Hello,

We are a small model-making workshop that builds walking machines to order, one customer at a time. Our next product is a radio-controlled, six-legged spider walker for desks and hard indoor floors. We expect to make about 60 a year. We cannot have moulds made, and one person assembles each machine.

It should look like a spider: a slim body slung low between high knees, with no wires in sight. Whatever its legs are doing, it must stay within 280 mm across, 200 mm long and 100 mm high, and weigh no more than 300 g ready to walk. It walks forwards and backwards and turns on the spot. We want at least 40 mm/s, feet that rise at least 15 mm so that the step can be seen across a room, and 10 mm of free height under the body.

People will handle it. It must carry a hand's 20 N on its back while standing on the feet that happen to be down, and take a short 20 N push sideways on a foot. If someone holds a leg while it walks, nothing in the drive may break. Switched off, it should keep its stance.

It runs at 4.5 V from ordinary household cells. The owner changes them with one screwdriver, without meeting a wire or losing a screw. One switch on the body must cut all power.

The handset and the control program are ours. The walker has to carry a receiver for the 2.4 GHz band.

Regards

**Design reasoning**

## What the feet ask for

With no balance control, three feet must be down at any time: the middle one on one side, the outer two on the other. At the mass limit, a hand on the back makes 20 + 3 = 23 N. The lone middle foot stands 91 mm from the centreline and the pair 82 mm, so it takes 23 × 82 / 173 = 11 N. The second case is 20 N sideways on a foot. The third is a held leg with the motor still pulling.

## Two motors and two rows of cranks

| Choice | Option | Worked at the limits | Result |
|---|---|---|---|
| Drive | Servo at each hip and knee | 12 × 9 g = 108 g, and leads cross the hips in sight | out |
| | One motor | both sides keep one speed, so no turn on the spot | out |
| | One motor a side | 2 × 17 g = 34 g, steered by speed and direction | chosen |
| Leg | Fixed thigh, rod throws the shin | half stroke 6.5 mm × 86/28 = 20 mm of in-and-out scrub while standing | out |
| | Free thigh with a guide link | about 8 mm of scrub | chosen |
| Reduction | Spur gears only | the robot's weight can drive them back, so it sags when off | out |
| | Worm, then one spur stage | 30 × 40/10 = 120:1, and the worm resists being driven back | chosen |
| Cells | Three AA | 4 mm thicker than AAA, leaving under 8 mm below the body | out |
| | Three AAA | 4.5 V, 11 mm left below | chosen |

Each side has three 40-tooth crank gears of module 0.5. Two 20-tooth idlers keep them turning the same way. The middle crank is set opposite its neighbours, which gives the two tripods. Front and rear legs are splayed by 27°, so their standing feet lie about 66 mm ahead of and behind the centre.

The body is a stack: cells and receiver below, gear case in the middle, motors on top. The left drive is the right one turned half round, so both use the same pieces.

## One rod that swings and throws the leg

A crank of 6.5 mm throw sits 31 mm inboard of the hip. Its push rod passes through a close window in the hip swivel. Sideways movement swings the leg by asin(6.5/31) = 12° each way. Lengthwise movement throws the shin. The guide link, 11.4 mm between centres, ties the shin's heel to the swivel. Over the inner half of the stroke the link swings and the foot nearly dwells; over the outer half the foot rises about 21 mm.

A 20 N side push on a standing foot acts at most 57 mm outside the hip, at mid-stroke:

- **Crank pin:** 20 × 57 / 31.7 = 36 N.
- **Push rod:** 36 N × 28.5 mm = 1,030 N mm on 4.1 × 2.5² / 6 = 4.3 mm³, about 240 MPa. That is above the yield of 5052 sheet, so the rod is 7075-T6.
- **Lower hip arm:** it takes about 64 N. 64 × 18.5 mm on 2.4 × 14² / 6 = 78 mm³ gives 15 MPa in ABS.

Each hip turns on two 3 mm pins whose bearings are 28 mm apart, one in the gear tray's arm and one in the shell's outrigger. The lower bearing sees 64 / (3 × 3.6) = 6 MPa.

## Torque from motor to foot

A 130-size motor gives 1.2 mN m at 9,000 rpm. The cranks turn at 9,000/120 = 75 rpm. With an estimated 0.36 of the work getting through, a side has 1.2 × 120 × 0.36 = 52 mN m. Walking on a grippy floor is estimated at 26 mN m a side, before the legs' own friction.

For a held leg, the worm wheel is loose on its shaft. A spring of 8.4 N presses its V notch onto a cross pin. It slips at about 31 mN m greased, or 31 × 4 × 0.8 = 100 mN m at the cranks, and at about 130 dry. At 130 mN m the pinion loads an acetal tooth with 130/10 = 13 N, about 17 MPa. The motor driver also limits each motor to 1 A.

## Pieces for sixty a year without moulds

| Pieces | Material | Process | What it asks of the shape |
|---|---|---|---|
| Gear tray, gear cover, shell, lid, head cap, shelf, jaw, battery box, belly plate, door | ABS | filament printing | one broad face on the bed; bearing seats reamed |
| Swivel, thigh, shin, crank block | PA12 | nylon powder printing | openings that let powder out; holes reamed in jigs |
| Guide link; push rod | aluminium 5052-H32; 7075-T6 | laser cutting, drilling | flat outlines |
| Crank and idler axles; crank sleeve | aluminium 7075-T6; 6061-T6 | turning, anodising | shoulders that set the depth |
| Pivot and link pins | steel 11SMnPb30 | turning, knurling | plain diameters |
| Crank gear, worm wheel | acetal | turning, hobbing | open tooth ends |
| Idler | PA6 | turning, hobbing | nylon, so acetal never runs on acetal |
| Pinion shaft, worm | brass C360 | turning, with hobbing or chasing | journals cut in one chucking |
| Bush | acetal | turning, reaming | flange as thrust face |
| Clutch spring | stainless 304 | coiling | 0.5 mm wire, four active coils |
| Receiver | FR4 | etching, assembly | 28 × 30 mm, two layers |

Printed parts scatter in size. The shell's right front post therefore sits in a round socket and locates it, while the other three posts sit in slots.

Motors, cells, contacts, switch, fuse, magnets, hip pins, screws, inserts, clips and connectors are bought.

## Wires that never reach a leg

All leads stay in the body. The motor leads are gripped in a throat on the gear cover and go down a closed duct to the receiver. The red supply lead runs from a 1.6 A resettable fuse through a conduit in the battery box's wall, outside the cell bay, to the switch at the tail. Three keyed plugs join the receiver, with enough slack to mate them in the hand.

A magnet in each rear crank passes a Hall switch once a turn. The buyer's control program must use these pulses to keep the two sides half a turn apart.

## Building it and opening it again

1. Press bushes and axles into the gear tray, with gears and idlers under the axle heads, and stand in the pinion shafts.
2. Pin up the six legs, lower them onto their cranks and fit the crank screws.
3. Screw on the cover. Fit motors, wheels, springs and clips, then run both sides in the open.
4. Add battery box and muzzle. Lower the shell over the six upper hip pins and draw it all together with four screws.
5. Fit lid, head cap, switch, receiver and belly plate, then the cells and door.

The door hooks into a bar with two tongues and has one captive screw. A ribbon lifts the cells out.

## Check against the brief

| Target | Verdict |
|---|---|
| 280 × 200 × 100 mm | met: 242 × 168 × 87 mm striding; under 260 × 190 × 90 with any mix of leg positions |
| 300 g | to be tested: estimates run from 225 to 260 g |
| 40 mm/s | to be tested: 1.25 turns/s × 2 steps × 20 mm = 50 mm/s before slip |
| Feet rise 15 mm | met: about 21 mm |
| 10 mm under the body | met: 11 mm under the door's bar, the lowest point |
| 20 N on the back | over the middle to be tested, with about 8 MPa estimated in the shell; missed toward head and tail, as the robot tips once the hand is 25 to 40 mm off the middle, depending on the step. A hand at either end, 60 mm off, needs the outer feet 60 × 20/23 × 173/91 = 99 mm ahead and behind, which with their swing is over 200 mm long. Question to the buyer, to be settled before release: may the walker be longer, or may the 20 N keep within 20 mm of the middle, short of the 25 mm where it can tip? The model still has the shorter stance, with standing feet about 66 mm ahead and behind. |
| 20 N sideways on a foot | to be tested: on a standing foot, rod and lower arm pass by the working above; a raised foot has a longer lever, about 85 mm, which puts up to 20 × 85 / 24.5 = 69 N on the crank pin unless the clutch slips first; rod, pin and arm must still be worked out for it |
| Held leg | to be tested: a dry clutch slips at about 130 mN m, above the motor's estimated 120 at its current limit, so it must stay greased or get a softer spring. Near a dead centre the crank pushes the rod harder than the 100 / 6.5 = 15 N of mid-stroke; link pins and shin need a sum for that before release |
| Keeps its stance when off | to be tested: it rests on friction in a worm of 6.4° lead, which must exceed tan 6.4° × cos 20° = 0.105; if it creeps, the worm needs a smaller lead |
| Both ways and turning on the spot | met: each side reverses alone |
| 4.5 V, one switch, 2.4 GHz | 4.5 V and switch met; 2.4 GHz to be tested: the receiver's board has its place, but its circuit is only outlined and has to be drawn first |
| Cell change | met: one captive screw, no lead in the bay |
| No visible wires | met: every lead lies inside shell, gear case or battery box |
| Slim body between high knees | met: knees at 87 mm, deck at 61 mm, shell 32 mm wide, gear case under it up to about 58 mm |
| 60 a year, no moulds, one assembler | no moulds met: all made pieces are printed, cut, turned, coiled or etched; one assembler not shown until the hours for a machine are timed |

Three weak spots stay open. Each foot skids an estimated 15 to 20 mm in a step, because one rod both swings and throws the leg; this suits hard floors, not carpet. The legs have no springs, so a fall from a table can break a leg or an outrigger. They are meant to take a short push, but not a hand's full force. Question to the buyer: must it survive a fall from a desk? Each leg would then need a yielding joint, which isn't in the model yet.

design.py (build123d, millimetres) builds the pieces and their assembly, and ends with product, the parts list, where each made piece names the folder of its shop programs. Its other words: bodies: what moves as one, the first standing still; joins: how the copies of a body hold; joints: a tree, each at 0 in the pose drawn; stops: copies that meet at the end of a range; loops: pins that close a linkage; couples: gears, screws, belts and cables; cables: drawn only; order: each copy with the way it comes from, and how far; show: about six seconds of the product at work; in_place: wound, tied or threaded where it sits; yearly: how many are made in a year; spec: the ratings, loads, sizes and flows of such a product; drives: what moves each axis; balances: it walks, flies, swims or balances. Part 1 of 2:

FILE: design.py
"""Radio-controlled six-legged spider walker: one motor, worm and row of three cranks a side."""

import cmath
import math

from build123d import *


# ---------------------------------------------------------------- general
wall = 1.5
plate = 1.2
slip = 0.3  # between printed faces that pass each other
float_z = 0.1  # between turned faces, and under a thrust face
stack_play = 0.4  # at the free end of whatever lies between printed faces
lead_in, bore_lead = 0.4, 0.25
drill_angle = 118
screw_d, screw_short, screw_long = 2.2, 6.5, 9.5  # thread-forming screws
pilot_d, pilot_depth, clear_d, head_room_d = 1.75, 7, 2.5, 4.8
post_d = 5

# ---------------------------------------------------------------- heights above the floor
belly_z, belly_t = 13.8, 1.6
frame_z = belly_z + belly_t
tray_z = 26.2
seat_z = 30.4  # top of the bosses under the gears
sill_z = 35  # of the windows for the push rods
rod_z = 37.8  # inner eye of a push rod
cover_z = 41.6
deck_z = cover_z + plate
shell_top = 59
roof_z = shell_top - plate
lid_t = 1.6
lid_top = shell_top + lid_t

# ---------------------------------------------------------------- gearing, 120 : 1
module, pressure_angle, backlash, mesh_play = 0.5, 20, 0.05, 0.1
crank_teeth, idler_teeth, pinion_teeth, wheel_teeth = 40, 20, 10, 30
pinion_shift, close_play = 0.3, 0.03  # its teeth are cut full: tip land 0.16, contact ratio 1.36
gear_w, pinion_w, wheel_w = 4, 4, 3.5  # the pinion stays under the crank block's path when its worm lifts it
gear_z = seat_z + float_z
gear_top = gear_z + gear_w
crank_bore, crank_seat_d, crank_head_d = 4, 3, 5.5
idler_bore, idler_seat_d, idler_head_d = 4, 2, 5.5  # the shoulder lands on a flat ring outside the seat's lead-in
axle_grip, axle_head, axle_seat, axle_journal = 0.03, 0.5, seat_z - tray_z, gear_w + 2 * float_z
crank_recess_d, crank_journal = 6, axle_journal - axle_head  # a crank axle's head is sunk in its gear, as crank block and push rod sweep over it
crank_x, crank_throw, web_r, web_hole_d = 11, 6.5, 6.2, 3.8
magnet_d, magnet_h, magnet_seat_d, magnet_seat = 4, 3, 3.93, 2  # index mark, opposite the crank pin
splay = 27  # of the front and rear legs
idler_lean = splay / 3  # turns neighbouring cranks by the splay with their teeth in mesh
idler_span = module * (crank_teeth + idler_teeth) / 2 + mesh_play
idler_x = crank_x + idler_span * math.sin(math.radians(idler_lean))
idler_y = idler_span * math.cos(math.radians(idler_lean))
crank_pitch = 2 * idler_y
pinion_span = module * ((crank_teeth + pinion_teeth) / 2 + pinion_shift) + close_play
pinion_x = 6.3
pinion_y = crank_pitch + math.sqrt(pinion_span**2 - (crank_x - pinion_x) ** 2)
shaft_d, shaft_foot, bearing_d, running_play = 3.5, 3.5, 2.5, 0.05
bush_seat_d, bush_press, bush_len, flange_d, flange_t, bush_boss_d = 4, 0.06, 2.6, 5.4, 0.6, 6.8
worm_pitch_d, worm_len, worm_bore, worm_chamfer = 4.5, 10, 1.95, 1.1
worm_helix = math.degrees(math.asin(module / worm_pitch_d))
wheel_module = module / math.cos(math.radians(worm_helix))  # in the plane of the wheel
wheel_r, worm_lead = wheel_module * wheel_teeth / 2, math.pi * wheel_module
worm_span = worm_pitch_d / 2 + wheel_r + close_play

# overload clutch: a spring presses the worm wheel's shallow V notch onto a cross pin
notch_depth, notch_angle = 0.5, 120
cross_pin_d, cross_pin_len = 1, 8
spring_d, spring_wire, spring_coils, spring_len, spring_free = 3.9, 0.5, 4, 4.3, 6.7
clip_groove_d, clip_d, clip_t, clip_land = 1.5, 4, 0.4, 0.9  # DIN 6799

# 130-size motor
motor_d, motor_flats, motor_len, motor_shaft_d, motor_shaft_len = 20, 15, 25, 2, 9.5
motor_nose_d, motor_nose, motor_tail_d, motor_tail = 6.15, 1.6, 10, 2
tag_x, tag_drop, tag_len = 3.2, 6.2, 3.6
motor_x, motor_y, motor_z = pinion_x - worm_span, 32.8, deck_z + motor_flats / 2
worm_y = motor_y + 3.3
worm_seat = motor_y + motor_shaft_len - worm_y  # the motor's shaft bottoms in the worm
motor_back_y = motor_y - motor_len - slip
wheel_z = motor_z - 2.3
wheel_top = wheel_z + wheel_w
clip_z = wheel_top + spring_len
upper_bush_z = cover_z - flange_t
shaft_shoulder, shaft_top = upper_bush_z - stack_play - gear_z, clip_z + clip_t + clip_land - gear_z  # from the pinion's lower face
cross_pin_z = wheel_z + notch_depth - cross_pin_d / 2 / math.sin(math.radians(notch_angle / 2))

# crank pins: flanged sleeves under stock screws
thread_d, insert_d, insert_len, crank_screw_len = 2, 3, 4, 8  # M2
pivot_bore, sleeve_play, sleeve_flange_d, sleeve_flange, sleeve_lead = 3.5, 0.07, 5.5, 0.5, 0.2
sleeve_d = pivot_bore - sleeve_play
crank_sleeve_len, crank_sleeve_bore = 4.6, 2.1

# pivots of the hips: two grooved pins, their grooved halves pressed into the swivel
hip_boss_d, hip_boss = 8, 6
hip_pin_d, hip_pin_len, hip_pin_seat, top_pin_len, top_pin_seat = 3, 8, 4.2, 12, 6
stay_bore, hip_bore = hip_pin_d + running_play, hip_pin_d + 2 * running_play
stay_t, stay_root_w, stay_eye_d, stay_eye_t, stay_rib_w = 2.4, 14, 6.6, 3.6, 2  # lower arm of each hip

# ---------------------------------------------------------------- legs: (outward from the hip axis, height)
hip_reach = 31  # crank axis to hip axis
lift_pivot = (9, 29)
guide_anchor = (7.2, 55.2)
pin_d, pin_grip_d, pin_run_d, pin_head_d, pin_head = 2.03, 2, 2.1, 3.6, 0.6
leg_w, cheek, slot_w, channel_w, leg_edge = 6, 1.6, 2.4, 3.2, 0.5
pin_boss_d, pin_boss = 6.4, 0.8
fork_gap = leg_w + slip
fork_w = fork_gap + 2 * cheek
pin_len = fork_w + 2 * pin_boss
swivel_foot, swivel_top, swivel_back, horn_x, horn_top = tray_z + stay_eye_t + slip, shell_top - hip_boss - float_z, -3.2, 4.4, 58
swivel_outline = [(swivel_back, swivel_foot), (3.6, swivel_foot), (7, 26), (10.5, 26), (12, 28), (12, 31), (6.5, 36), (6.5, 47), (10, 52),
                  (10, horn_top), (horn_x, horn_top), (horn_x, swivel_top), (swivel_back, swivel_top)]
window_sill, window_top, window_rise, guide_slot_z = 36, 45.1, 20, 52.4  # of the swivel
shield_r, shield_t, shield_angle, shield_foot, shield_top = 16.2, 1, 70, 34, 43.2  # shuts the gear case's window as the hip swings
shield_slot, shield_rim, shield_arm_w, shield_arm_t = 41.4, 2.2, 3, 2.8
thigh_len, knee_r = 55, 4.6
thigh_outline = [(-4.2, -3.4), (31, -8.5), (42, -6), (thigh_len, -knee_r), (thigh_len, knee_r), (25, 12), (-3, 6.5), (-5, 3.5)]
thigh_holes = [(10, 2.5, 4.5), (19, 3, 5), (29.5, 3.5, 6), (39, 1, 5), (46.5, 0.5, 3.6)]  # the openwork of the cheeks
thigh_web_from, thigh_web_to, rod_window, thigh_tie = 5.3, 36, (18.6, 33.4), (2.6, 4.2)
# the shin is measured from the knee, as it stands when raised
shin_upper = [(-4.6, 0), (-2.4, 4.6), (2, 4.6), (19.5, 0.5), (51.5, -20.5), (53.5, -23), (54.4, -26), (45, -30), (3, -12.3)]
shin_heel = [(-2.4, -23.2), (-5.7, -24.3), (-8.2, -21.7)]  # between the thigh's cheeks
shin_lower = [(53.5, -23), (64, -58), (58, -60.5), (45, -30), (47, -23)]
shin_tip_w, shin_wall = 5, 1.4
shin_holes = [(14, -7, 9.5), (37.5, -19.5, 6), (53, -36.3, 5), (56.6, -46, 4), (59.7, -54.8, 3.6)]
shin_fork, shin_groove = 7.5, 1.2
shin_channel, eye_boss_r = [(shin_fork, 0.3), (19, -2.6), (46, -20.3), (40, -32), (-9, -16), (-9, -5), (shin_fork, -5)], 5.5  # open below
rod_pin = (25, -12.5)
eye_room_r, eye_pad_r, eye_slot = 3.5, 3.2, [(3.5, 115), (14, 188), (12, 262), (3.5, 340)]  # radius and angle about the pin
# The guide link takes up the second half of the rod's stroke: the standing foot moves 7.5 in and out and 2 up and down, the raised one is thrown clear.
guide_pin = (-5, -21)  # in the heel
guide_len, guide_w, guide_t, guide_eye_d, guide_blend = 11.4, 2.8, 2, 4.6, 2
rod_t, rod_span, rod_kink, rod_end_w, rod_kink_w, rod_bend_r = 2.5, 73.2, (27.5, -6), 2.6, 4.4, 12
rod_slot_w = rod_t + 0.25
block_reach, block_foot_d, block_foot, block_h, block_end_r = 5.4, 5, 0.8, 4.3, 2.4  # between crank pin and push rod
block_z = gear_top + float_z
knee_bend = (-106, -76)  # the shin's angle on the thigh stays between these
step_phase = 15  # cranks of the raised legs, past their outer dead centre

# ---------------------------------------------------------------- body
trunk_x, nose_x, nose_y, tail_x, tail_y = 16.2, 12, -51.6, 12.6, 62
trunk_side = [(nose_x, nose_y), (trunk_x, -44.5), (trunk_x, 50), (tail_x, tail_y)]
case_r = 12.5  # round the crank gears
head_screw = (7.8, -55)
tail_screw, cover_screw = (11, 53.2), (-8.6, 44.6)
post_z = 28.2
head_slot, tail_slot = 0.3, 0.6  # the right front post locates the shell; the other posts and their screws stand in slots
case_wall, hood_w, hood_r, window_w = 1.2, 19.2, shield_r + stack_play, 11.2  # a hood encloses each crank block; its face is struck from the hip's axis
crank_boss_d, idler_boss_d, post_boss_d, socket_depth, prop_d = 7.6, 6, 7.6, 1, 3.5
cover_boss, socket_play = 1.6, 0.15
duct_w, duct_len, duct_y, duct_r, duct_wall = 12.8, 5.2, 16.5, 1.5, 1  # takes the motors' leads and their JST PH plugs through the gear case
cradle_top, cradle_far, cradle_near, cradle_lead, nose_slot_w = motor_z + 2.5, 8, 4.8, 0.8, 6.2
nose_slot_z = motor_z - (nose_slot_w + slip) / 2
tail_post, lead_d, lane_x, fence_h = 3, 1, 5.35, 4
fence_x = lane_x + 1.5 * lead_d
hatch_w, hatch_len, hatch_y = 19, 18, 20.5
well_size, well_at, well_depth = (7, 4.6), (-2.6, 37.5), 4.4  # blind pocket under the vent
arm_root_w, arm_t, arm_rib_w, arm_rib_root, arm_rib_tip = 13, 2.4, 3.2, 11, 4.5
arch_w, arch_h, arch_knee = 4, 5.3, 3.4  # with a bulkhead, they carry the outriggers' ribs across the shell
groove_w, groove_depth, groove_mid, groove_end = 2.8, 1, 15.5, 25
rib_pitch, rib_count, rib_size, neck_rib_y = 2, 8, (1.2, 1), -42  # the fine relief of the flanks
flute_d, flute_pitch, post_flutes = 1, 2, 10
pillar_in, pillar_out, pillar_front, pillar_len, pillar_r = 4.9, 12.6, -59, 12, 3
shelf_z, shelf_t = 38, 2.6
shelf_screw, ring_d, ring_h = (9, -63), 7.2, 0.8
shelf_nose, shelf_screw_seat = (7, -68), 2
jaw_z, jaw_t, jaw_post_d = 23.4, 1.6, 6.2
jaw_side = [(11, -67.5), (13.4, -64), (13.4, -54), (19, -43)]
jaw_boss, jaw_boss_d, jaw_boss_h = (15.5, -49.6), 3.8, 3.6
snout_w, snout_bore, snout_y, brow, brow_h, brow_len = 11, 7.4, -73, 1, 3.4, 6
lid_w, lid_y, lid_screw_y = 24, -43, 55.5
lid_side = [(lid_w / 2, lid_y), (lid_w / 2, 49), (5, tail_y - 0.5)]
lid_boss_d, lid_boss_h, port_y, port_d, port_ring_d, port_ring = 11, 2, -22, 3, 7, 0.4
dent_y, dent_size, plate_edge = 20, (9, 3), 0.5
head_seat_z = lid_top - 0.2
vent_y, vent_w, vent_len, vent_rim, vent_rim_h = 35, 16, 8, 3.8, 1.4
tab_w, tab_len, tab_t, tab_room = 10, 3, 0.8, 1
cap_w, cap_front, cap_r, cap_slot_y, cap_slot = 26.4, -61.5, 6, -49, (5.5, 2.4)

# ---------------------------------------------------------------- electrics
cell_d, cell_len, cell_pitch, cell_z = 10.3, 44.3, 10.8, 20.8  # AAA (IEC LR03)
bay_x, bay_front, bay_rear, bay_end = 16.3, -38, 12.4, 3.2
frame_side = [(12.6, -47), (bay_x + wall, -40), (bay_x + wall, 38), (trunk_x, 41), *trunk_side[2:]]
contact_w, contact_h, contact_t, contact_slot, contact_window, button_h, coil_h = 9, 8, 0.4, 0.7, 6.8, 0.8, 4.2
contact_front = bay_front + (contact_slot + contact_t) / 2
contact_rear = contact_front + button_h + cell_len + coil_h
lug_z, lug_len = 25.3, 3.4
fuse_size, fuse_pitch, fuse_wire, fuse_y, fuse_z = (7, 2.6, 7), 5.1, 0.5, -42.6, 20.4  # stands in a closed room ahead of the plus contact
conduit_x, conduit_w, conduit_depth, conduit_wall, conduit_r, conduit_end = -17, 1.4, 1.6, 0.9, 6, (-13.6, 42)  # takes the red lead past the cell bay
door_screw_y, door_boss_w = -43.2, 7.4
bar_y, bar_w, bar_t, tongue_w, tongue_x = 11.7, 3.2, 2, 9, 8  # two tongues of the door's full thickness lie in slots of a bar on the battery box
keeper_d, keeper_t, keeper_room = 4.4, 0.4, 0.7  # retaining washer of the door's screw
ribbon_y, ribbon_w, ribbon_t, ribbon_end_x = -20, 8, 0.15, 4
grip_y, grip_pitch, grip_count, grip_size = -26, 2.4, 4, (14, 1.2, 0.4)
board_w, board_len, board_t, board_y, board_z = 28, 30, 1.2, 35, 21.4
board_screw, board_hole_d, board_corner, board_clamp = (11, 33), 2.7, 1, 2
board_screw_len, board_insert_len, board_boss_w, belly_boss_d = 6, 3, 6, 7.2
motor_plug_x, plug_pitch = 10.3, 2  # JST PH
header_len, header_h, header_side, header_pin_y, header_pin_d, header_pin_len, header_hole_d = 7.6, 4.8, 1.95, 6.25, 0.7, 3.4, 0.75
plug_len, plug_h, plug_side, plug_out, plug_step = 6.85, 4.5, 1.9, 2, 0.55
switch_w, switch_h, switch_len, switch_knob, switch_travel, switch_pitch, switch_pin = 12.7, 6.6, 6.4, 3.8, 2.4, 4.7, 3.2
switch_y, switch_z = tail_y - wall - float_z, frame_z + float_z + switch_h / 2
switch_pocket_w = switch_w + slip

UP = (Align.CENTER, Align.CENTER, Align.MIN)
DOWN = (Align.CENTER, Align.CENTER, Align.MAX)
CUT = Mode.SUBTRACT
SIDES = {"right": 0, "left": 180}
STATIONS = (-1, 0, 1)


# ================================================================ sketches
def pair(x, y, z=0):
    return [(x, y, z), (-x, y, z)]


def level(z):
    return Plane.XY.offset(z)


def side_view(degrees):
    """The XZ plane, its X axis raised by this angle."""
    return Plane((0, 0, 0), x_dir=(math.cos(math.radians(degrees)), 0, math.sin(math.radians(degrees))), z_dir=(0, -1, 0))


def turned(length, degrees):
    return cmath.rect(length, math.radians(degrees))


def xy(point):
    return point.real, point.imag


def heading(point):
    return math.degrees(cmath.phase(point))


def rounded(points, radius=0):
    with BuildSketch() as outline:
        with BuildLine():
            Polyline(*points, close=True)
        make_face()
        if radius:
            fillet(outline.vertices(), radius)
    return outline.sketch


def plan(side, inset=0):
    """An outline in plan from its right half."""
    with BuildSketch() as outline:
        add(rounded([*side, *[(-x, y) for x, y in reversed(side)]], 2.5))
        if inset:
            offset(amount=-inset)
    return outline.sketch


def hood_plan(inset):
    """From the crank's axis along +X."""
    with BuildSketch() as outline:
        Rectangle(hip_reach, hood_w - 2 * inset, align=(Align.MIN, Align.CENTER))
        with Locations((hip_reach, 0)):
            Circle(hood_r + inset, mode=CUT)
        fillet(outline.vertices().group_by(Axis.X)[-1], case_wall + 0.3 - inset)
    return outline.sketch


def case_plan(inset=0):
    with BuildSketch() as outline:
        add(plan(trunk_side, inset))
        RectangleRounded(2 * (crank_x + case_r - inset), 2 * (crank_pitch + case_r - inset), case_r - inset)
        hood = hood_plan(inset)
        with PolarLocations(0, 2), Locations(*leg_frames):
            add(hood)
    return outline.sketch


def gear_outline(teeth, shift=0, thinning=backlash, face_module=module):
    """Involute teeth, the first one on +X."""
    alpha, pitch_r = math.radians(pressure_angle), face_module * teeth / 2
    base_r, tip_r, root_r = pitch_r * math.cos(alpha), pitch_r + module * (1 + shift), pitch_r - module * (1.25 - shift)
    half = (face_module * (math.pi / 2 + 2 * shift * math.tan(alpha)) - thinning) / (2 * pitch_r) + math.tan(alpha) - alpha
    foot_r = max(base_r, root_r)

    def flank(tooth, radius, side):
        roll = math.acos(min(base_r / radius, 1))
        return xy(cmath.rect(radius, 2 * math.pi * tooth / teeth + side * (half - math.tan(roll) + roll)))

    with BuildSketch() as outline:
        with BuildLine():
            for k in range(teeth):
                for side in (-1, 1):
                    ThreePointArc(*[flank(k, r, side) for r in (foot_r, (foot_r + tip_r) / 2, tip_r)])
                    if foot_r > root_r:
                        Line(flank(k, root_r, side), flank(k, foot_r, side))
                RadiusArc(flank(k, tip_r, -1), flank(k, tip_r, 1), -tip_r)
                RadiusArc(flank(k, root_r, 1), flank(k + 1, root_r, -1), -root_r)
        make_face()
    return outline.sketch


def post_holes(d, front=True):
    """For the shell's posts or their screws: round at the right front, slotted crosswise beside it and lengthwise at the rear."""
    with BuildSketch() as outline:
        with Locations(*pair(*tail_screw)):
            SlotCenterToCenter(tail_slot, d, rotation=90)
        if front:
            right, left = pair(*head_screw)
            with Locations(right):
                Circle(d / 2)
            with Locations(left):
                SlotCenterToCenter(head_slot, d)
    return outline.sketch


def vent_outline():
    with BuildSketch() as outline:
        with Locations((0, vent_y)):
            Ellipse(vent_w / 2, vent_len)
            Rectangle(vent_w + 1, vent_len + 1, align=(Align.CENTER, Align.MAX), mode=CUT)
    return outline.sketch


def drilled_section(d, depth, mouth=0):
    """Half section of a blind hole that runs up from the origin and ends in the drill's point."""
    r = d / 2
    entry = [(r + mouth, 0), (r, mouth)] if mouth else [(r, 0)]
    return rounded([(0, 0), *entry, (r, depth), (0, depth + r / math.tan(math.radians(drill_angle / 2)))])


def crank_axis(station):
    return complex(crank_x, station * crank_pitch)


def hip_axis(station):
    return crank_axis(station) + turned(hip_reach, station * splay)


crank_spots = [xy(way * crank_axis(s)) for way in (1, -1) for s in STATIONS]
idler_spots = [(way * idler_x, way * end * idler_y) for way in (1, -1) for end in (-1, 1)]
pinion_spots = [(pinion_x, pinion_y), (-pinion_x, -pinion_y)]
hip_spots = [xy(way * hip_axis(s)) for way in (1, -1) for s in STATIONS]
tray_seats = ((crank_spots, crank_seat_d, axle_seat), (idler_spots, idler_seat_d, axle_seat), (pinion_spots, bush_seat_d, axle_seat - flange_t),
              (hip_spots, stay_bore, stay_eye_t))  # reamed: places, diameter, length
leg_frames = [Location((*xy(crank_axis(s)), 0), s * splay) for s in STATIONS]
web_spots = [xy(turned(web_r, angle)) for angle in (-120, -60, 60, 120)]
sensor_spot = xy(crank_axis(1) - turned(web_r, splay))  # under the magnet when the rear leg is at its highest
cover_spots = [cover_screw, (-cover_screw[0], -cover_screw[1])]
main_spots = [spot[:2] for spot in pair(*head_screw) + pair(*tail_screw)]
socket_spots = [(0, 3), (motor_plug_x, 2), (-motor_plug_x, 2)]  # J1, J2 and J3: place and ways
conduit_path = [(door_boss_w / 2, fuse_y), (conduit_x, fuse_y), (conduit_x, board_screw[1] + board_boss_w / 2), conduit_end]
web_slope = heading(complex(*thigh_outline[1]) - complex(*thigh_outline[0]))
rod_slope = heading(rod_span - complex(*rod_kink))
back_slope = heading(complex(*shin_upper[4]) - complex(*shin_upper[3]))


# ================================================================ body
def stay_outline():
    """Lower arm of a hip, from the crank's axis along +X. It tapers straight to its eye: 15 MPa with 20 N across the foot."""
    side = [(case_r, stay_root_w / 2), (hip_reach, stay_eye_d / 2)]
    with BuildSketch() as outline:
        add(rounded([*[(x, -y) for x, y in side], *reversed(side)]))
        with Locations((hip_reach, 0)):
            Circle(stay_eye_d / 2)
    return outline.sketch


def make_gear_tray():
    """The gear case: carries the axles, the pinion shafts' lower bushes and the hips' lower arms. Inside."""
    depth, stay = cover_z - tray_z, stay_outline()
    with BuildPart() as tray:
        with BuildSketch(level(tray_z)):
            add(case_plan())
            with PolarLocations(0, 2), Locations(*leg_frames):
                add(stay)
        extrude(amount=stay_t)
        with BuildSketch(level(tray_z)):  # rib and eye of each arm
            with PolarLocations(0, 2), Locations(*leg_frames), Locations((hip_reach, 0)):
                Rectangle(hip_reach - case_r, stay_rib_w, align=(Align.MAX, Align.CENTER))
                Circle(stay_eye_d / 2)
        extrude(amount=stay_eye_t)
        with BuildSketch(level(tray_z)):
            add(case_plan())
        extrude(amount=depth)
        with BuildSketch(level(tray_z)):  # seat of the shelf
            with Locations((0, pillar_front)):
                RectangleRounded(2 * nose_x, pillar_len, pillar_r, align=(Align.CENTER, Align.MIN))
        extrude(amount=shelf_z - tray_z)
        with BuildSketch(level(tray_z + plate)):
            add(case_plan(case_wall))
        extrude(amount=depth, mode=CUT)
        with PolarLocations(0, 2), Locations(*leg_frames), Locations((hip_reach - hood_r, 0, sill_z)):  # windows for the push rods
            Box(4 * case_wall, window_w, depth, align=UP, mode=CUT)
        with Locations(level(tray_z)):
            with Locations(*crank_spots):
                Cylinder(crank_boss_d / 2, axle_seat, align=UP)
            with Locations(*idler_spots):
                Cylinder(idler_boss_d / 2, axle_seat, align=UP)
            with Locations(*pinion_spots):
                Cylinder(bush_boss_d / 2, axle_seat - flange_t, align=UP)
            with Locations((0, -idler_y)):  # bears the cover under the front motor
                Cylinder(prop_d / 2, depth, align=UP)
            with Locations(*cover_spots):
                Cylinder(post_d / 2, depth + socket_depth, align=UP)
        chamfer(tray.edges().group_by(Axis.Z)[-1], lead_in)
        with BuildSketch(level(tray_z)):  # bosses round the rear sockets
            add(post_holes(post_boss_d, front=False))
        extrude(amount=axle_seat)
        with BuildSketch(level(tray_z)), Locations((0, duct_y)):
            RectangleRounded(duct_w + 2 * duct_wall, duct_len + 2 * duct_wall, duct_r + duct_wall)
        extrude(amount=depth)
        with BuildSketch(level(tray_z)):
            with Locations((0, duct_y)):
                RectangleRounded(duct_w, duct_len, duct_r)
            add(post_holes(clear_d))
        extrude(amount=depth, mode=CUT)
        for spots, d, length in tray_seats:
            with Locations(level(tray_z + length)), Locations(*spots):
                CounterSinkHole(d / 2, d / 2 + bore_lead, length, 90)
        with Locations(level(cover_z + socket_depth)), Locations(*cover_spots):
            Cylinder(pilot_d / 2, pilot_depth, align=DOWN, mode=CUT)
        with BuildSketch(level(post_z)):  # sockets for the shell's posts
            add(post_holes(post_d + slip))
        extrude(amount=depth, mode=CUT)
        with Locations((0, (pillar_front + nose_y) / 2, tray_z + plate)):  # pocket between the front sockets
            Box(2 * (head_screw[0] - wall) - post_d, nose_y - pillar_front - 2 * wall, shelf_z, align=UP, mode=CUT)
    return tray.part


def make_cradle():
    """Seats of one motor, from the deck under its axis: a slot for the nose, two posts for the tail.."""
    height, nose_face = cradle_top - deck_z, motor_y + float_z
    with BuildPart() as cradle:
        with BuildSketch():
            with Locations((-cradle_far, nose_face)):
                Rectangle(cradle_far + cradle_near, wall, align=(Align.MIN, Align.MIN))
                Rectangle(2 * wall, 3 * wall, align=(Align.MIN, Align.MIN))  # buttress against the worm's thrust
            with Locations((0, motor_back_y - tail_post / 2)):
                Rectangle(2 * cradle_far, tail_post)
                Rectangle(motor_tail_d + slip, tail_post, mode=CUT)
        extrude(amount=height)
        with Locations((0, nose_face, nose_slot_z - deck_z)):
            Box(nose_slot_w, 3 * wall, height, align=UP, mode=CUT)
        rim = cradle.edges().group_by(Axis.Z)[-1]
        facing_can = [e for e in rim.filter_by(Axis.X) if motor_back_y - 0.01 < e.center().Y < nose_face + 0.01]
        flanks = [e for e in rim.filter_by(Axis.Y) if min(abs(2 * abs(e.center().X) - w) for w in (nose_slot_w, motor_tail_d + slip)) < 0.01]
        chamfer(facing_can + flanks, cradle_lead)
    return cradle.part


def make_gear_cover():
    """Closes the gear case, and carries both motors and the pinion shafts' upper bushes. Its top is."""
    cradle, socket_r = make_cradle(), (post_d + socket_play) / 2
    with BuildPart() as cover:
        with BuildSketch(level(cover_z)):
            add(case_plan())
        extrude(amount=plate)
        with PolarLocations(0, 2), Locations((motor_x, 0, deck_z)):
            add(cradle)
        with BuildSketch(level(deck_z)):  # with the motor's can, a fence makes a channel for the leads
            with Locations((fence_x, motor_back_y - tail_post)):
                Rectangle(plate, duct_y + duct_len / 2 - motor_back_y + tail_post, align=(Align.MIN, Align.MIN))
                with Locations((-2 * lead_d, 0)):  # the leads are a push fit in this throat, which keeps a pull off the motors' tags
                    Rectangle(plate, tail_post, align=(Align.MAX, Align.MIN))
        extrude(amount=fence_h)
        with Locations(level(cover_z)):
            with Locations(*pinion_spots):
                Cylinder(bush_boss_d / 2, bush_len, align=UP)
                Cylinder(bush_seat_d / 2, bush_len, align=UP, mode=CUT)
            with Locations(*cover_spots):  # sockets on the tray's posts
                Cylinder(post_boss_d / 2, plate + cover_boss, align=UP)
                Cylinder(socket_r, socket_depth - lead_in, align=UP, mode=CUT)
                with Locations((0, 0, socket_depth)):
                    Cone(socket_r, socket_r - lead_in, lead_in, align=DOWN, mode=CUT)
                Cylinder(clear_d / 2, plate + cover_boss, align=UP, mode=CUT)
        with BuildSketch(level(cover_z)):
            add(post_holes(post_d + slip, front=False))
            with Locations((0, duct_y)):
                RectangleRounded(duct_w, duct_len, duct_r)
        extrude(amount=plate, mode=CUT)
    return cover.part


def make_outrigger():
    """One arm of the shell, from the crank's axis along +X to the hip."""
    tip_r = hip_boss_d / 2
    with BuildPart() as arm:
        with BuildSketch(level(shell_top)):
            add(rounded([(0, -arm_root_w / 2), (hip_reach, -tip_r), (hip_reach, tip_r), (0, arm_root_w / 2)]))
        extrude(amount=-arm_t)
        with BuildSketch(Plane.XZ):
            add(rounded([(0, shell_top - 1), (0, shell_top - arm_rib_root), (hip_reach - 3, shell_top - arm_rib_tip), (hip_reach - 3, shell_top - 1)]))
        extrude(amount=arm_rib_w / 2, both=True)
        with Locations((hip_reach, 0, shell_top)):
            Cylinder(tip_r, hip_boss, align=DOWN)
        chamfer(arm.edges().filter_by(GeomType.CIRCLE).filter_by(lambda e: abs(e.center().Z - shell_top + hip_boss) < 0.01), lead_in)
        with BuildSketch(level(shell_top)):
            SlotCenterPoint((groove_mid, 0), (groove_end, 0), groove_w)
        extrude(amount=-groove_depth, mode=CUT)
    return arm.part


def make_shell():
    """Upper shell with the six outriggers."""
    arm, height = make_outrigger(), shell_top - deck_z
    pillar_x, pillar_w = (pillar_in + pillar_out) / 2, pillar_out - pillar_in
    neck = [complex(*corner) for corner in trunk_side[:2]]
    with BuildPart() as shell:
        with BuildSketch(level(deck_z)):
            add(plan(trunk_side))
            with Locations(*pair(pillar_x, pillar_front + pillar_len / 2)):
                RectangleRounded(pillar_w, pillar_len, pillar_r)
            with Locations(*pair(trunk_x, idler_y), *pair(trunk_x, -idler_y)), GridLocations(0, rib_pitch, 1, rib_count):
                Rectangle(*rib_size)
            with Locations(*pair(trunk_x, neck_rib_y)), GridLocations(0, rib_pitch, 1, 2):
                Rectangle(*rib_size)
            for way in (1, -1):
                with Locations(*[pair(*xy(neck[0] + (neck[1] - neck[0]) * share))[way < 0] for share in (0.3, 0.55, 0.8)]):
                    Rectangle(*rib_size, rotation=way * (heading(neck[1] - neck[0]) - 90))
        extrude(amount=height)
        with BuildSketch(level(deck_z)):  # feet of the pillars, on the shelf
            with Locations(*pair(pillar_x, (pillar_front + nose_y - slip) / 2)):
                RectangleRounded(pillar_w, nose_y - slip - pillar_front, pillar_r)
        extrude(amount=shelf_z + shelf_t - deck_z)
        with BuildSketch(level(deck_z)):  # flutes of the pillars
            with Locations(*pair(pillar_x, pillar_front)), GridLocations(flute_pitch, 0, 2, 1):
                Circle(flute_d / 2)
            with Locations(*pair(pillar_out, head_screw[1] + flute_d / 2)), GridLocations(0, flute_pitch, 1, 2):
                Circle(flute_d / 2)
        extrude(amount=roof_z - deck_z, mode=CUT)
        with PolarLocations(0, 2), Locations(*leg_frames):
            add(arm)
        with BuildSketch(level(deck_z)):
            add(plan(trunk_side, wall))
        extrude(amount=roof_z - deck_z, mode=CUT)
        with BuildSketch(level(roof_z)), GridLocations(0, 2 * hatch_y, 1, 2):
            RectangleRounded(hatch_w, hatch_len, 3)
        extrude(amount=plate, mode=CUT)
        with Locations((0, 0, roof_z)):  # bulkhead between the middle outriggers; the leads pass under it
            Box(2 * trunk_x - wall, arm_rib_w, arm_rib_root - plate, align=DOWN)
        arches = [Plane.XZ.offset(way * (motor_y + slip + arch_w / 2)) for way in (1, -1)]
        with BuildSketch(*arches):  # arches between the corner outriggers, over the motors' noses
            with Locations((0, roof_z)):
                Rectangle(2 * trunk_x - wall, arch_h + arch_knee - plate, align=(Align.CENTER, Align.MAX))
            with Locations((0, shell_top - arch_h)):
                RectangleRounded(2 * (trunk_x - wall), height, arch_knee, align=(Align.CENTER, Align.MAX), mode=CUT)
        extrude(amount=arch_w / 2, both=True)
        with BuildSketch(level(shell_top)), Locations(well_at):  # the vent is blind, so that nothing reaches the worm
            RectangleRounded(well_size[0] + 2, well_size[1] + 2, 2)
        extrude(amount=-well_depth - 1)
        with BuildSketch(level(shell_top)), Locations(well_at):
            RectangleRounded(*well_size, 1)
        extrude(amount=-well_depth, mode=CUT)
        with Locations((0, lid_screw_y, shell_top)):
            Cylinder(post_d / 2, pilot_depth + 1, align=DOWN)
        with Locations(*pair(tail_screw[0] + post_d / 2, tail_screw[1], deck_z)):  # webs from the rear posts to the wall
            Box(wall, 2 * wall, height, align=UP)
        with Locations(level(post_z)), Locations(*main_spots):
            Cylinder(post_d / 2, shell_top - post_z, align=UP)
        chamfer(shell.edges().group_by(Axis.Z)[0], lead_in)
        with Locations(level(post_z)), Locations(*main_spots):
            Cylinder(pilot_d / 2, pilot_depth, align=UP, mode=CUT)
        with Locations(level(shell_top)):
            with Locations(*pair(*head_screw), (0, lid_screw_y)):
                Cylinder(pilot_d / 2, pilot_depth, align=DOWN, mode=CUT)
        with Locations(Plane((0, 0, shell_top - hip_boss), z_dir=(0, 0, -1))), Locations(*hip_spots):
            CounterSinkHole(hip_bore / 2, hip_bore / 2 + lead_in, hip_boss, 90)
    return shell.part


def make_lid():
    """Deck plate: a tab under the head cap and one screw hold it."""
    with BuildPart() as lid:
        with BuildSketch(level(shell_top)):
            add(plan(lid_side))
            with Locations((0, lid_y + 3)):
                Rectangle(lid_w, 6)
        extrude(amount=lid_t)
        chamfer(lid.edges().group_by(Axis.Z)[-1].filter_by(lambda e: e.center().Y < vent_y - vent_rim), plate_edge)
        with BuildSketch(level(lid_top)), Locations((0, dent_y)):
            SlotOverall(*dent_size)
        extrude(amount=-port_ring, mode=CUT)
        with BuildSketch(level(lid_top)), Locations((0, vent_y + vent_len / 2)):  # raised rim of the vent
            RectangleRounded(vent_w + 2 * vent_rim, vent_len + 2 * vent_rim, vent_rim)
        extrude(amount=vent_rim_h, taper=20)
        with BuildSketch(level(shell_top)):
            add(vent_outline())
        extrude(amount=lid_t + vent_rim_h, mode=CUT)
        with Locations((0, lid_y - tab_len / 2, shell_top)):
            Box(tab_w, tab_len, tab_t, align=UP)
        with Locations((0, lid_screw_y, lid_top)):
            Cone(lid_boss_d / 2, lid_boss_d / 2 - 1, lid_boss_h, align=UP)
        with Locations((0, lid_screw_y, lid_top + lid_boss_h)):
            CounterBoreHole(clear_d / 2, head_room_d / 2 + 0.4, lid_top + lid_boss_h - head_seat_z)
        with Locations((0, port_y, lid_top)):
            CounterBoreHole(port_d / 2, port_ring_d / 2, port_ring)
    return lid.part


def make_head_cap():
    with BuildPart() as cap:
        with BuildSketch(level(shell_top)) as outline:
            with Locations((0, lid_y - slip)):
                Rectangle(cap_w, lid_y - slip - cap_front, align=(Align.CENTER, Align.MAX))
            fillet(outline.vertices().group_by(Axis.Y)[0], cap_r)
            with Locations((0, cap_slot_y)):
                SlotOverall(*cap_slot, mode=CUT)
        extrude(amount=lid_t)
        chamfer(cap.edges().group_by(Axis.Z)[-1], plate_edge)
        with Locations(*pair(*head_screw, lid_top)):
            Cylinder(ring_d / 2 + 0.3, ring_h, align=UP)
        with Locations(*pair(*head_screw, lid_top + ring_h)):
            CounterBoreHole(clear_d / 2, head_room_d / 2, lid_top + ring_h - head_seat_z)
        with Locations((0, lid_y - (tab_len + slip) / 2, shell_top)):  # takes the lid's tab
            Box(tab_w + slip, tab_len + slip, tab_room, align=UP, mode=CUT)
    return cap.part


def make_shelf():
    """Upper half of the muzzle, clamped under the shell's pillars."""
    top = shelf_z + shelf_t
    with BuildPart() as shelf:
        with BuildSketch(level(shelf_z)):
            add(plan([shelf_nose, (pillar_out, shelf_screw[1]), (pillar_out, nose_y - slip)]))
            with Locations(*pair(*shelf_screw)):
                Circle(ring_d / 2)
            with Locations(*pair(head_screw[0], head_screw[1] + 2)):  # forks round the shell's posts
                SlotCenterToCenter(4, post_d + slip, rotation=90, mode=CUT)
        extrude(amount=shelf_t)
        with Locations(*pair(*shelf_screw, top)):
            Cylinder(ring_d / 2, ring_h, align=UP)
        with Locations(*pair(*shelf_screw, top + ring_h)):
            CounterBoreHole(clear_d / 2, head_room_d / 2, shelf_screw_seat)
    return shelf.part


def make_jaw():
    """Lower half of the muzzle, with the hollow snout."""
    snout_len = pillar_front - slip - snout_y
    with BuildPart() as jaw:
        with BuildSketch(level(jaw_z)):
            add(plan(jaw_side))
            add(plan(frame_side, -slip), mode=CUT)
            with Locations(*pair(*head_screw)):
                Circle(clear_d / 2, mode=CUT)
        extrude(amount=jaw_t)
        with Locations(*pair(*shelf_screw, jaw_z)):
            Cylinder(jaw_post_d / 2, shelf_z - jaw_z, align=UP)
        with BuildSketch(level(shelf_z)), Locations(*pair(*shelf_screw)), PolarLocations((jaw_post_d + slip) / 2, post_flutes):
            Circle(flute_d / 2)
        extrude(amount=jaw_z + jaw_t - shelf_z, mode=CUT)
        with Locations(*pair(*shelf_screw, shelf_z)):
            Cylinder(pilot_d / 2, pilot_depth, align=DOWN, mode=CUT)
        with Locations(*pair(*jaw_boss, jaw_z)):
            Cylinder(jaw_boss_d / 2, jaw_boss_h, align=UP)
        with Locations(*pair(*jaw_boss, jaw_z + jaw_t)):
            Cylinder(jaw_boss_d / 4, jaw_boss_h, align=UP, mode=CUT)
        mouth = Plane.XZ.offset(-snout_y)
        with BuildSketch(mouth):  # brow over the mouth
            half, top = snout_w / 2, jaw_z + snout_w
            side = [(half, top - brow_h), (half + brow, top - brow_h + brow), (half + brow, top - brow), (half - brow / 2, top + brow / 2)]
            add(rounded([*side, *[(-x, z) for x, z in reversed(side)]]))
        extrude(amount=-brow_len)
        with BuildSketch(mouth):
            with Locations((0, jaw_z + snout_w / 2)):
                square = Rectangle(snout_w, snout_w)
            chamfer(square.vertices().group_by(Axis.Y)[-1], 0.8)
        extrude(amount=-snout_len)
        with BuildSketch(mouth), Locations((0, jaw_z + snout_w / 2)):
            RectangleRounded(snout_bore, snout_bore, 0.6)
        extrude(amount=wall - snout_len, mode=CUT)
    return jaw.part


def make_battery_box():
    """Frame under the gear tray with the cell bay, the board bay and the switch's pocket."""
    height = tray_z - frame_z
    with BuildPart() as box:
        with BuildSketch(level(frame_z)):
            add(plan(frame_side))
            add(plan(frame_side, wall), mode=CUT)
            with Locations((0, bay_front - wall + bay_end / 2), (0, bay_rear + wall - bay_end / 2)):
                Rectangle(2 * bay_x + 1, bay_end)
            with Locations((0, door_screw_y)):
                Rectangle(door_boss_w, door_boss_w)
        extrude(amount=height)
        with BuildSketch(level(tray_z)):  # flange under the head
            with Locations((0, pillar_front)):
                RectangleRounded(2 * nose_x, 13.2, 1, align=(Align.CENTER, Align.MIN))
        extrude(amount=jaw_z + jaw_t - tray_z)
        with BuildSketch(level(tray_z)):
            with Locations(*pair(tail_screw[0] + 1, tail_screw[1])):
                RectangleRounded(board_boss_w + 2, board_boss_w, 2)
            add(plan(frame_side, wall / 2), mode=Mode.INTERSECT)
        extrude(amount=jaw_z - tray_z)
        with BuildSketch(level(frame_z)):  # cheeks round the switch; the belly plate closes the pocket
            with Locations((0, tail_y - wall)):
                Rectangle(switch_pocket_w + 2 * plate, switch_len + slip + plate, align=(Align.CENTER, Align.MAX))
                Rectangle(switch_pocket_w - 1.8, 2 * switch_len, align=(Align.CENTER, Align.MAX), mode=CUT)
        extrude(amount=height)
        with Locations((0, tail_y - wall, frame_z)):
            Box(switch_pocket_w, switch_len + slip, switch_h + 2 * float_z, align=(Align.CENTER, Align.MAX, Align.MIN), mode=CUT)
            Box(switch_knob + switch_travel + 2 * slip, 2 * wall, switch_h - 1, align=UP, mode=CUT)
        with BuildSketch(level(frame_z)), Locations((0, tail_y - wall - (switch_len + slip) / 2)):
            Rectangle(switch_pocket_w + 2 * lead_in, switch_len + slip + 2 * lead_in)
        extrude(amount=lead_in, taper=45, mode=CUT)
        with BuildSketch(level(tray_z)):
            with Locations(*pair(board_screw[0] + 1.6, board_screw[1])):
                RectangleRounded(board_boss_w + 3.2, board_boss_w, 2)
        extrude(amount=board_z + board_t - tray_z)
        with BuildSketch(level(frame_z)):  # floor of the fuse's room
            add(plan(frame_side))
            with Locations((0, bay_front - wall)):
                Rectangle(frame_side[1][0], door_boss_w, align=(Align.MIN, Align.MAX), mode=Mode.INTERSECT)
        extrude(amount=duct_wall)
        with BuildLine() as conduit:
            FilletPolyline(*conduit_path, radius=conduit_r)
        with BuildSketch(level(tray_z)):
            SlotArc(conduit.wire(), conduit_w + 2 * conduit_wall)
            with Locations((door_boss_w / 2, conduit_end[1] - wall)):  # open at both ends
                Rectangle(-2 * conduit_x, 2 * tail_y, align=(Align.MAX, Align.MAX), mode=Mode.INTERSECT)
        extrude(amount=-conduit_depth - conduit_wall)
        with BuildSketch(Plane.YZ.offset(door_boss_w / 2)), Locations((fuse_y, tray_z)):  # its groove, which the gear tray closes
            half = conduit_w / 2
            add(rounded([(half, 0), (half, half - conduit_depth), (0, -conduit_depth), (-half, half - conduit_depth), (-half, 0)]))
        sweep(path=Pos(0, 0, tray_z) * conduit.wire(), mode=CUT)
        with BuildSketch(Plane.YZ):  # bar for the door's tongues
            rear, foot = bar_y + bar_w, belly_z - slip / 2 - bar_t
            add(rounded([(bar_y, frame_z), (bar_y, foot + lead_in), (bar_y + lead_in, foot), (rear - lead_in, foot), (rear, foot + lead_in), (rear, frame_z),
                         (bay_rear + wall, frame_z + rear - bay_rear - wall), (bay_rear + wall, frame_z)]))
        extrude(amount=bay_x + wall, both=True)
        with Locations(*pair(tongue_x, bar_y, frame_z)):
            Box(tongue_w + 2 * slip, 2 * bar_w, belly_t + slip / 2, align=DOWN, mode=CUT)
        slot_depth = tray_z - cell_z + contact_h / 2 + 0.2
        for way, y in ((1, contact_front), (-1, contact_rear)):  # slots for the contacts, open toward the cells
            with BuildSketch(level(tray_z)):
                with Locations((-way * cell_pitch / 2, y - way * contact_t / 2)):
                    Rectangle(cell_pitch + contact_w + slip, contact_slot)
                with Locations((way * cell_pitch, y - way * contact_t / 2)):
                    Rectangle(contact_w + slip, contact_slot)
            extrude(amount=-slot_depth, mode=CUT)
            with Locations((0, y + way * (1.5 - (contact_slot + contact_t) / 2), tray_z)), GridLocations(cell_pitch, 0, 3, 1):
                Box(contact_window, 3, height, align=DOWN, mode=CUT)
            with Locations((way * cell_pitch, y - way, tray_z)):  # solder lugs
                Box(cell_pitch - contact_window, 2 * bay_end, 1.6, align=DOWN, mode=CUT)
        with BuildSketch(level(jaw_z)):
            add(post_holes(clear_d))
        extrude(amount=tray_z - jaw_z, mode=CUT)
        with Locations(*pair(*board_screw, tray_z)):
            Cylinder(insert_d / 2, pilot_depth, align=DOWN, mode=CUT)
        with Locations((0, door_screw_y, frame_z)):
            Cylinder(keeper_d / 2 + slip, keeper_room, align=UP, mode=CUT)
            Cylinder(insert_d / 2, keeper_room + insert_len + 1.5, align=UP, mode=CUT)
    return box.part


def make_belly_plate():
    """Closes the board bay."""
    with BuildPart() as belly:
        with BuildSketch(level(belly_z)):
            add(plan(frame_side))
            with Locations((0, bar_y + bar_w + slip)):
                Rectangle(40, 80, align=(Align.CENTER, Align.MAX), mode=CUT)
        extrude(amount=belly_t)
        with BuildSketch(level(frame_z)):  # locating lip
            add(plan(frame_side, wall + slip))
            add(plan(frame_side, wall + slip + 1), mode=CUT)
            with Locations((0, bar_y + bar_w + slip)):
                Rectangle(40, 80, align=(Align.CENTER, Align.MAX), mode=CUT)
            with Locations((0, switch_y)):
                Rectangle(switch_pocket_w + 2 * (plate + slip), switch_len, mode=CUT)
        extrude(amount=1.2)
        with BuildSketch(level(frame_z)):  # thinner under the receiver
            add(plan(frame_side, wall + slip + 1))
            with Locations((0, board_y)):
                Rectangle(2 * bay_x, board_len, mode=Mode.INTERSECT)
            with Locations(*pair(*board_screw)):
                Circle(belly_boss_d / 2, mode=CUT)
        extrude(amount=plate - belly_t, mode=CUT)
        with Locations(*pair(*board_screw, frame_z)):
            Cylinder(belly_boss_d / 2, board_z - frame_z - board_clamp / 2, align=UP)
            Cylinder(2.6, board_z - frame_z, align=UP)
        with Locations(*pair(*board_screw, belly_z)):
            Cylinder(head_room_d / 2, board_z - belly_z - board_clamp, align=UP, mode=CUT)
            Cylinder(clear_d / 2, board_z - belly_z, align=UP, mode=CUT)
    return belly.part


def make_battery_door():
    with BuildPart() as door:
        with BuildSketch(level(belly_z)):
            add(plan(frame_side))
            with Locations((0, bar_y - slip)):
                Rectangle(40, 80, align=(Align.CENTER, Align.MIN), mode=CUT)
            with Locations((0, door_screw_y)):
                Circle(clear_d / 2, mode=CUT)
        extrude(amount=belly_t)
        with Locations(*pair(tongue_x, bar_y - slip, belly_z)):
            Box(tongue_w, bar_w + slip, belly_t, align=(Align.CENTER, Align.MIN, Align.MIN))
        tips = door.edges().group_by(Axis.Y)[-1]
        chamfer(tips.filter_by(Axis.Z) + tips.group_by(Axis.Z)[0], plate_edge)
        with Locations((0, grip_y, belly_z)), GridLocations(0, grip_pitch, 1, grip_count):
            Box(*grip_size, align=UP, mode=CUT)
    return door.part


# ================================================================ legs
def make_swivel():
    """Hip block: turns on a pin at each end, carries thigh and guide link, and steers by the push rod in its window."""
    rise = math.tan(math.radians(window_rise))
    with BuildPart() as swivel:
        with BuildSketch(Plane.XZ):
            add(rounded(swivel_outline, 1))
        extrude(amount=leg_w / 2, both=True)
        chamfer(swivel.edges().filter_by(lambda e: abs(e.center().Y) > leg_w / 2 - 0.01), lead_in)
        with BuildSketch(Plane.XZ):
            with Locations(lift_pivot):
                Circle(pin_run_d / 2)
            with Locations(guide_anchor):
                Circle(pin_grip_d / 2)
        extrude(amount=leg_w, both=True, mode=CUT)
        with BuildSketch(Plane.XZ):  # window for the push rod: roof and mouth rise with the rod
            add(rounded([(-leg_w, window_sill - leg_w * rise), (0, window_sill), (2 * leg_w, window_sill),
                         (2 * leg_w, window_top + 2 * leg_w * rise), (-leg_w, window_top - leg_w * rise)]))
        extrude(amount=rod_slot_w / 2, both=True, mode=CUT)
        back_top = window_top + swivel_back * rise
        with BuildSketch(level(back_top)), Locations((swivel_back, 0)):  # flared mouth
            RegularPolygon(rod_slot_w / 2 + lead_in, 4)
        extrude(amount=window_sill - window_top, mode=CUT)
        with BuildSketch(level(guide_slot_z)), Locations((horn_x - slip, 0)):  # fork for the guide link
            Rectangle(2 * leg_w, slot_w, align=(Align.MIN, Align.CENTER))
        extrude(amount=horn_top - guide_slot_z, mode=CUT)
        with BuildSketch(Plane.YZ.offset(horn_x - slip)), Locations((0, horn_top)):
            RegularPolygon(slot_w / 2 + lead_in, 4)
        extrude(amount=2 * leg_w, mode=CUT)
        inner = shield_t - shield_r
        with BuildSketch(Plane.XZ):  # arm over the rod
            add(rounded([(inner, shield_slot), (swivel_back, back_top), (0, window_top), (0, back_top + shield_arm_t), (swivel_back, back_top + shield_arm_t), (inner, shield_top)]))
        extrude(amount=shield_arm_w / 2, both=True)
        with BuildSketch(Plane.XZ.rotated((0, 0, -shield_angle / 2))):  # shield, with a stiffening rim
            add(rounded([(-shield_r, shield_foot), (inner, shield_foot), (inner, shield_slot), (inner + shield_rim, shield_slot + shield_rim * rise),
                         (inner + shield_rim, shield_top), (-shield_r, shield_top)]))
        revolve(revolution_arc=shield_angle)
        with Locations((-shield_r, 0, shield_slot)):
            Box(4 * shield_t, rod_slot_w + slip, shield_slot - shield_foot, align=DOWN, mode=CUT)
        for face, way, seat in ((swivel_foot, 0, hip_pin_seat), (swivel_top, 180, top_pin_seat)):
            with BuildSketch(Plane.XZ), Locations(Location((0, face), way)):
                add(drilled_section(hip_pin_d, seat, bore_lead))
            revolve(mode=CUT)
    return swivel.part


def make_thigh():
    """Two perforated cheeks and a web with a window for the push rod; origin on the lift axis, the web level."""
    view = side_view(-web_slope)
    underside = (complex(*thigh_outline[0]) * turned(1, -web_slope)).imag
    with BuildPart() as thigh:
        with BuildSketch(view) as side:
            add(rounded(thigh_outline))
            fillet([v for v in side.vertices() if v.X < thigh_len - 1], 1.5)
            with Locations((thigh_len, 0)):
                Circle(knee_r)
            for x, z, d in thigh_holes:
                with Locations((x, z)):
                    Circle(d / 2, mode=CUT)
        extrude(amount=fork_w / 2, both=True)
        chamfer([e for side in thigh.faces().filter_by(Axis.Y) for e in side.outer_wire().edges()], leg_edge)
        with BuildSketch(view), Locations((0, 0), (thigh_len, 0)):  # bosses for the pins
            Circle(pin_boss_d / 2)
        extrude(amount=pin_len / 2, both=True)
        with BuildSketch(view), Locations((0, 0), (thigh_len, 0)):
            Circle(pin_grip_d / 2)
        extrude(amount=pin_len, both=True, mode=CUT)
        with BuildSketch(Plane.XZ):
            Rectangle(3 * thigh_len, thigh_len)
            with Locations((thigh_web_from, underside)):
                Rectangle(thigh_web_to - thigh_web_from, 2 * wall, align=(Align.MIN, Align.CENTER), mode=CUT)
            with Locations((thigh_web_to, underside)):  # ties the cheeks beyond the push rod, and stops the heel before a pulled shin folds over
                Rectangle(*thigh_tie, align=(Align.MAX, Align.MIN), mode=CUT)
        extrude(amount=fork_gap / 2, both=True, mode=CUT)
        with BuildSketch(level(underside)), Locations((rod_window[0], 0)):
            RectangleRounded(rod_window[1] - rod_window[0], rod_slot_w + 2 * slip, 0.8, align=(Align.MIN, Align.CENTER))
        extrude(amount=wall, mode=CUT)
    return thigh.part

def make_shin():
    """Origin on the knee axis, the back level."""
    view = side_view(-back_slope)
    with BuildPart() as shin:
        with BuildSketch(view):
            add(rounded(shin_upper + shin_heel, 1.5))
        extrude(amount=leg_w / 2, both=True)
        chamfer([e for side in shin.faces().filter_by(Axis.Y) for e in side.edges()], lead_in)
        with BuildSketch(view):  # groove between the two rails of the back
            ridge = shin_upper[2:5]
            add(rounded([*[(x, z + 1) for x, z in ridge], *[(x, z - shin_groove) for x, z in reversed(ridge)]]))
            with Locations((shin_fork, 0)):  # fork for the guide link
                Rectangle(3 * shin_fork, thigh_len, align=(Align.MAX, Align.CENTER))
        extrude(amount=slot_w / 2, both=True, mode=CUT)
        with BuildSketch(view):
            add(rounded(shin_channel))
            with Locations(rod_pin):
                Circle(eye_boss_r, mode=CUT)
        extrude(amount=channel_w / 2, both=True, mode=CUT)
        with BuildSketch(view) as tip:
            add(rounded(shin_lower))
            fillet(tip.vertices().sort_by(Axis.Y)[:2], 0.8)
        extrude(amount=shin_tip_w / 2, both=True)
        with BuildSketch(view):
            add(rounded(shin_lower))
            offset(amount=-shin_wall)
        extrude(amount=shin_tip_w / 2 - shin_wall, both=True, mode=CUT)
        with BuildSketch(view), Locations(rod_pin):  # slot for the push rod's eye
            Circle(eye_room_r)
            add(rounded([xy(turned(*corner)) for corner in eye_slot]))
        extrude(amount=channel_w / 2, both=True, mode=CUT)
        for way in (1, -1):  # bevelled pads lead the eye in and guide it
            with Locations(Plane(view.from_local_coords((*rod_pin, way * channel_w / 2)), z_dir=(0, way, 0))):
                Cone(eye_pad_r, eye_pad_r - lead_in, (channel_w - rod_slot_w) / 2, align=UP)
        for edge in (shin_heel[:2], shin_heel[1:]):  # flared mouth of the fork
            start, end = [view.from_local_coords(corner) for corner in edge]
            with BuildSketch(Plane(start, x_dir=(0, 1, 0), z_dir=end - start)):
                RegularPolygon(slot_w / 2 + lead_in, 4)
            extrude(amount=(end - start).length, mode=CUT)
        with BuildSketch(view):
            for x, z, d in shin_holes:
                with Locations((x, z)):
                    Circle(d / 2)
            Circle(pin_run_d / 2)
            with Locations(guide_pin, rod_pin):
                Circle(pin_grip_d / 2)
        extrude(amount=leg_w, both=True, mode=CUT)
    return shin.part


def guide_outline():
    with BuildSketch() as outline:
        Rectangle(guide_len, guide_w, align=(Align.MIN, Align.CENTER))
        with Locations((0, 0), (guide_len, 0)):
            Circle(guide_eye_d / 2)
        fillet([v for v in outline.vertices() if abs(abs(v.Y) - guide_w / 2) < 0.01], guide_blend)
    return outline.sketch


def make_guide_link():
    """Ties the shin's heel to the swivel, so that the foot dwells while it stands.."""
    with BuildPart() as link:
        with BuildSketch(Plane.XZ):
            add(guide_outline())
            with Locations((0, 0), (guide_len, 0)):
                Circle(pin_run_d / 2, mode=CUT)
        extrude(amount=guide_t / 2, both=True)
    return link.part


def rod_outline():
    kink_x, kink_z = rod_kink
    edges = [[(0, way * rod_end_w / 2), (kink_x, kink_z + way * rod_kink_w / 2), (rod_span, way * rod_end_w / 2)] for way in (-1, 1)]
    with BuildSketch() as outline:
        add(rounded([*edges[0], *reversed(edges[1])]))
        fillet([v for v in outline.vertices() if abs(v.X - kink_x) < 0.01], rod_bend_r)
        with Locations((0, 0), (rod_span, 0)):
            Circle(guide_eye_d / 2)
        fillet([v for v in outline.vertices() if 0 < v.X < guide_eye_d or 0 < rod_span - v.X < guide_eye_d and abs(v.Y) > 0.01], guide_blend)
    return outline.sketch


def make_push_rod():
    """Flat link that throws the shin and swings the hip; deepest where it bears in the swivel."""
    with BuildPart() as rod:
        with BuildSketch(Plane.XZ):
            add(rod_outline())
            with Locations((0, 0), (rod_span, 0)):
                Circle(pin_run_d / 2, mode=CUT)
        extrude(amount=rod_t / 2, both=True)
    return rod.part


def make_crank_block():
    """Turns on the crank pin and holds the push rod's inner eye in its fork."""
    eye = (block_reach, rod_z - block_z)
    with BuildPart() as block:
        with BuildSketch(Plane.XZ):
            with Locations((0, block_foot)):
                Rectangle(block_reach, block_h - block_foot, align=(Align.MIN, Align.MIN))
            with Locations(eye):
                Circle(block_end_r)
        extrude(amount=leg_w / 2, both=True)
        with Locations((0, 0, block_foot)):
            Cylinder(leg_w / 2, block_h - block_foot, align=UP)
        Cylinder(block_foot_d / 2, block_foot, align=UP)
        with BuildSketch():  # fork, with a flared mouth
            with Locations((block_reach - guide_eye_d / 2 - slip, 0)):
                Rectangle(leg_w, rod_slot_w, align=(Align.MIN, Align.CENTER))
            with Locations((block_reach + block_end_r, 0)):
                RegularPolygon(rod_slot_w / 2 + lead_in, 4)
        extrude(amount=2 * block_h, mode=CUT)
        with BuildSketch(Plane.XZ), Locations(eye):
            Circle(pin_grip_d / 2)
        extrude(amount=leg_w, both=True, mode=CUT)
        with Locations((0, 0, block_h)):
            CounterSinkHole(pivot_bore / 2, pivot_bore / 2 + bore_lead, block_h, 90)
    return block.part


def make_pivot_pin():
    """Hip and knee pin, knurled under its head.."""
    with BuildPart() as pin:
        Cylinder(pin_d / 2, pin_len, align=DOWN)
        Cylinder(pin_head_d / 2, pin_head, align=UP)
        chamfer(pin.edges().group_by(Axis.Z)[0], 0.3)
    return pin.part


def make_link_pin():
    """Knurled at its upper end."""
    with BuildPart() as pin:
        Cylinder(pin_d / 2, leg_w, align=DOWN)
        chamfer(pin.edges().group_by(Axis.Z)[0], 0.3)
    return pin.part


# ================================================================ drive
def make_crank_sleeve():
    """Origin on the end that stands on the crank gear."""
    with BuildPart() as sleeve:
        Cylinder(sleeve_d / 2, crank_sleeve_len, align=UP)
        chamfer(sleeve.edges().group_by(Axis.Z)[0], sleeve_lead)
        with Locations((0, 0, crank_sleeve_len)):
            Cylinder(sleeve_flange_d / 2, sleeve_flange, align=UP)
        Hole(crank_sleeve_bore / 2)
    return sleeve.part


def axle(bore, seat_d, head_d, journal):
    """Its knurled spigot is pressed into a reamed seat of the tray, down to the shoulder, which is the origin."""
    with BuildPart() as pin:
        Cylinder((seat_d + axle_grip) / 2, axle_seat, align=DOWN)
        chamfer(pin.edges().group_by(Axis.Z)[0], 0.3)
        Cylinder((bore - sleeve_play) / 2, journal, align=UP)
        with Locations((0, 0, journal)):
            Cylinder(head_d / 2, axle_head, align=UP)
    return pin.part


def make_crank_axle():
    return axle(crank_bore, crank_seat_d, crank_head_d, crank_journal)


def make_idler_axle():
    return axle(idler_bore, idler_seat_d, idler_head_d, axle_journal)


def make_crank_gear():
    with BuildPart() as gear:
        extrude(gear_outline(crank_teeth), gear_w, dir=(0, 0, 1))
        with Locations((0, 0, gear_w - axle_head)):
            CounterSinkHole(crank_bore / 2, crank_bore / 2 + bore_lead, counter_sink_angle=90)
        with Locations((0, 0, gear_w)):
            Cylinder(crank_recess_d / 2, axle_head, align=DOWN, mode=CUT)
            with Locations((crank_throw, 0)):
                Hole(insert_d / 2)
            with Locations(*web_spots):
                Hole(web_hole_d / 2)
        with BuildSketch(Plane.XZ), Locations((-web_r, 0)):
            add(drilled_section(magnet_seat_d, magnet_seat))
        revolve(axis=Axis((-web_r, 0, 0), (0, 0, 1)), mode=CUT)
    return gear.part


def make_idler():
    with BuildPart() as gear:
        extrude(gear_outline(idler_teeth), gear_w, dir=(0, 0, 1))
        with Locations((0, 0, gear_w)):
            CounterSinkHole(idler_bore / 2, idler_bore / 2 + bore_lead, counter_sink_angle=90)
    return gear.part


def make_pinion_shaft():
    journal_r = (bearing_d - running_play) / 2
    with BuildPart() as shaft:
        extrude(gear_outline(pinion_teeth, pinion_shift, thinning=0), pinion_w, dir=(0, 0, 1))
        Cylinder(journal_r, shaft_foot, align=DOWN)
        Cylinder(shaft_d / 2, shaft_shoulder, align=UP)
        Cylinder(journal_r, shaft_top, align=UP)
        ends = shaft.edges().group_by(Axis.Z)
        chamfer(ends[0] + ends[-1], 0.3)
        with Locations((0, 0, clip_z + clip_t - gear_z)):
            Cylinder(shaft_d, clip_t + running_play, align=DOWN, mode=CUT)
            Cylinder(clip_groove_d / 2, clip_t + running_play, align=DOWN)
        with Locations((0, 0, cross_pin_z - gear_z)):
            Cylinder(cross_pin_d / 2, 2 * shaft_d, rotation=(0, 90, 0), mode=CUT)
    return shaft.part


def make_bush():
    """Bearing of a pinion shaft; origin on the flange's thrust face."""
    with BuildPart() as bush:
        Cylinder((bush_seat_d + bush_press) / 2, flange_t + bush_len, align=DOWN)
        chamfer(bush.edges().group_by(Axis.Z)[0], 0.3)
        Cylinder(flange_d / 2, flange_t, align=DOWN)
        CounterSinkHole(bearing_d / 2, bearing_d / 2 + bore_lead, counter_sink_angle=90)
    return bush.part


wheel_twist = math.degrees(wheel_w * math.tan(math.radians(worm_helix)) / wheel_r)


def make_worm_wheel():
    """Turns freely on its shaft, notch down. With 9.8 N of spring at the notch's edge it slips at 31 N mm greased and 42 dry."""
    teeth = gear_outline(wheel_teeth, face_module=wheel_module).face()
    half = 2 * notch_depth * math.tan(math.radians(notch_angle / 2))
    with BuildPart() as wheel:
        add(Solid.extrude_linear_with_rotation(teeth, (0, 0, 0), (0, 0, wheel_w), wheel_twist))
        with Locations((0, 0, wheel_w)):
            CounterSinkHole(bearing_d / 2, bearing_d / 2 + bore_lead, counter_sink_angle=90)
        with BuildSketch(Plane.YZ):
            add(rounded([(0, wheel_w - notch_depth), (half, wheel_w + notch_depth), (-half, wheel_w + notch_depth)]))
        extrude(amount=2 * wheel_r, both=True, mode=CUT)
    return wheel.part


worm_d, worm_root_d = worm_pitch_d + 2 * module, worm_pitch_d - 2.5 * module


def worm_gap(diameter):
    return worm_lead / 2 + (diameter - worm_pitch_d) * math.tan(math.radians(pressure_angle))
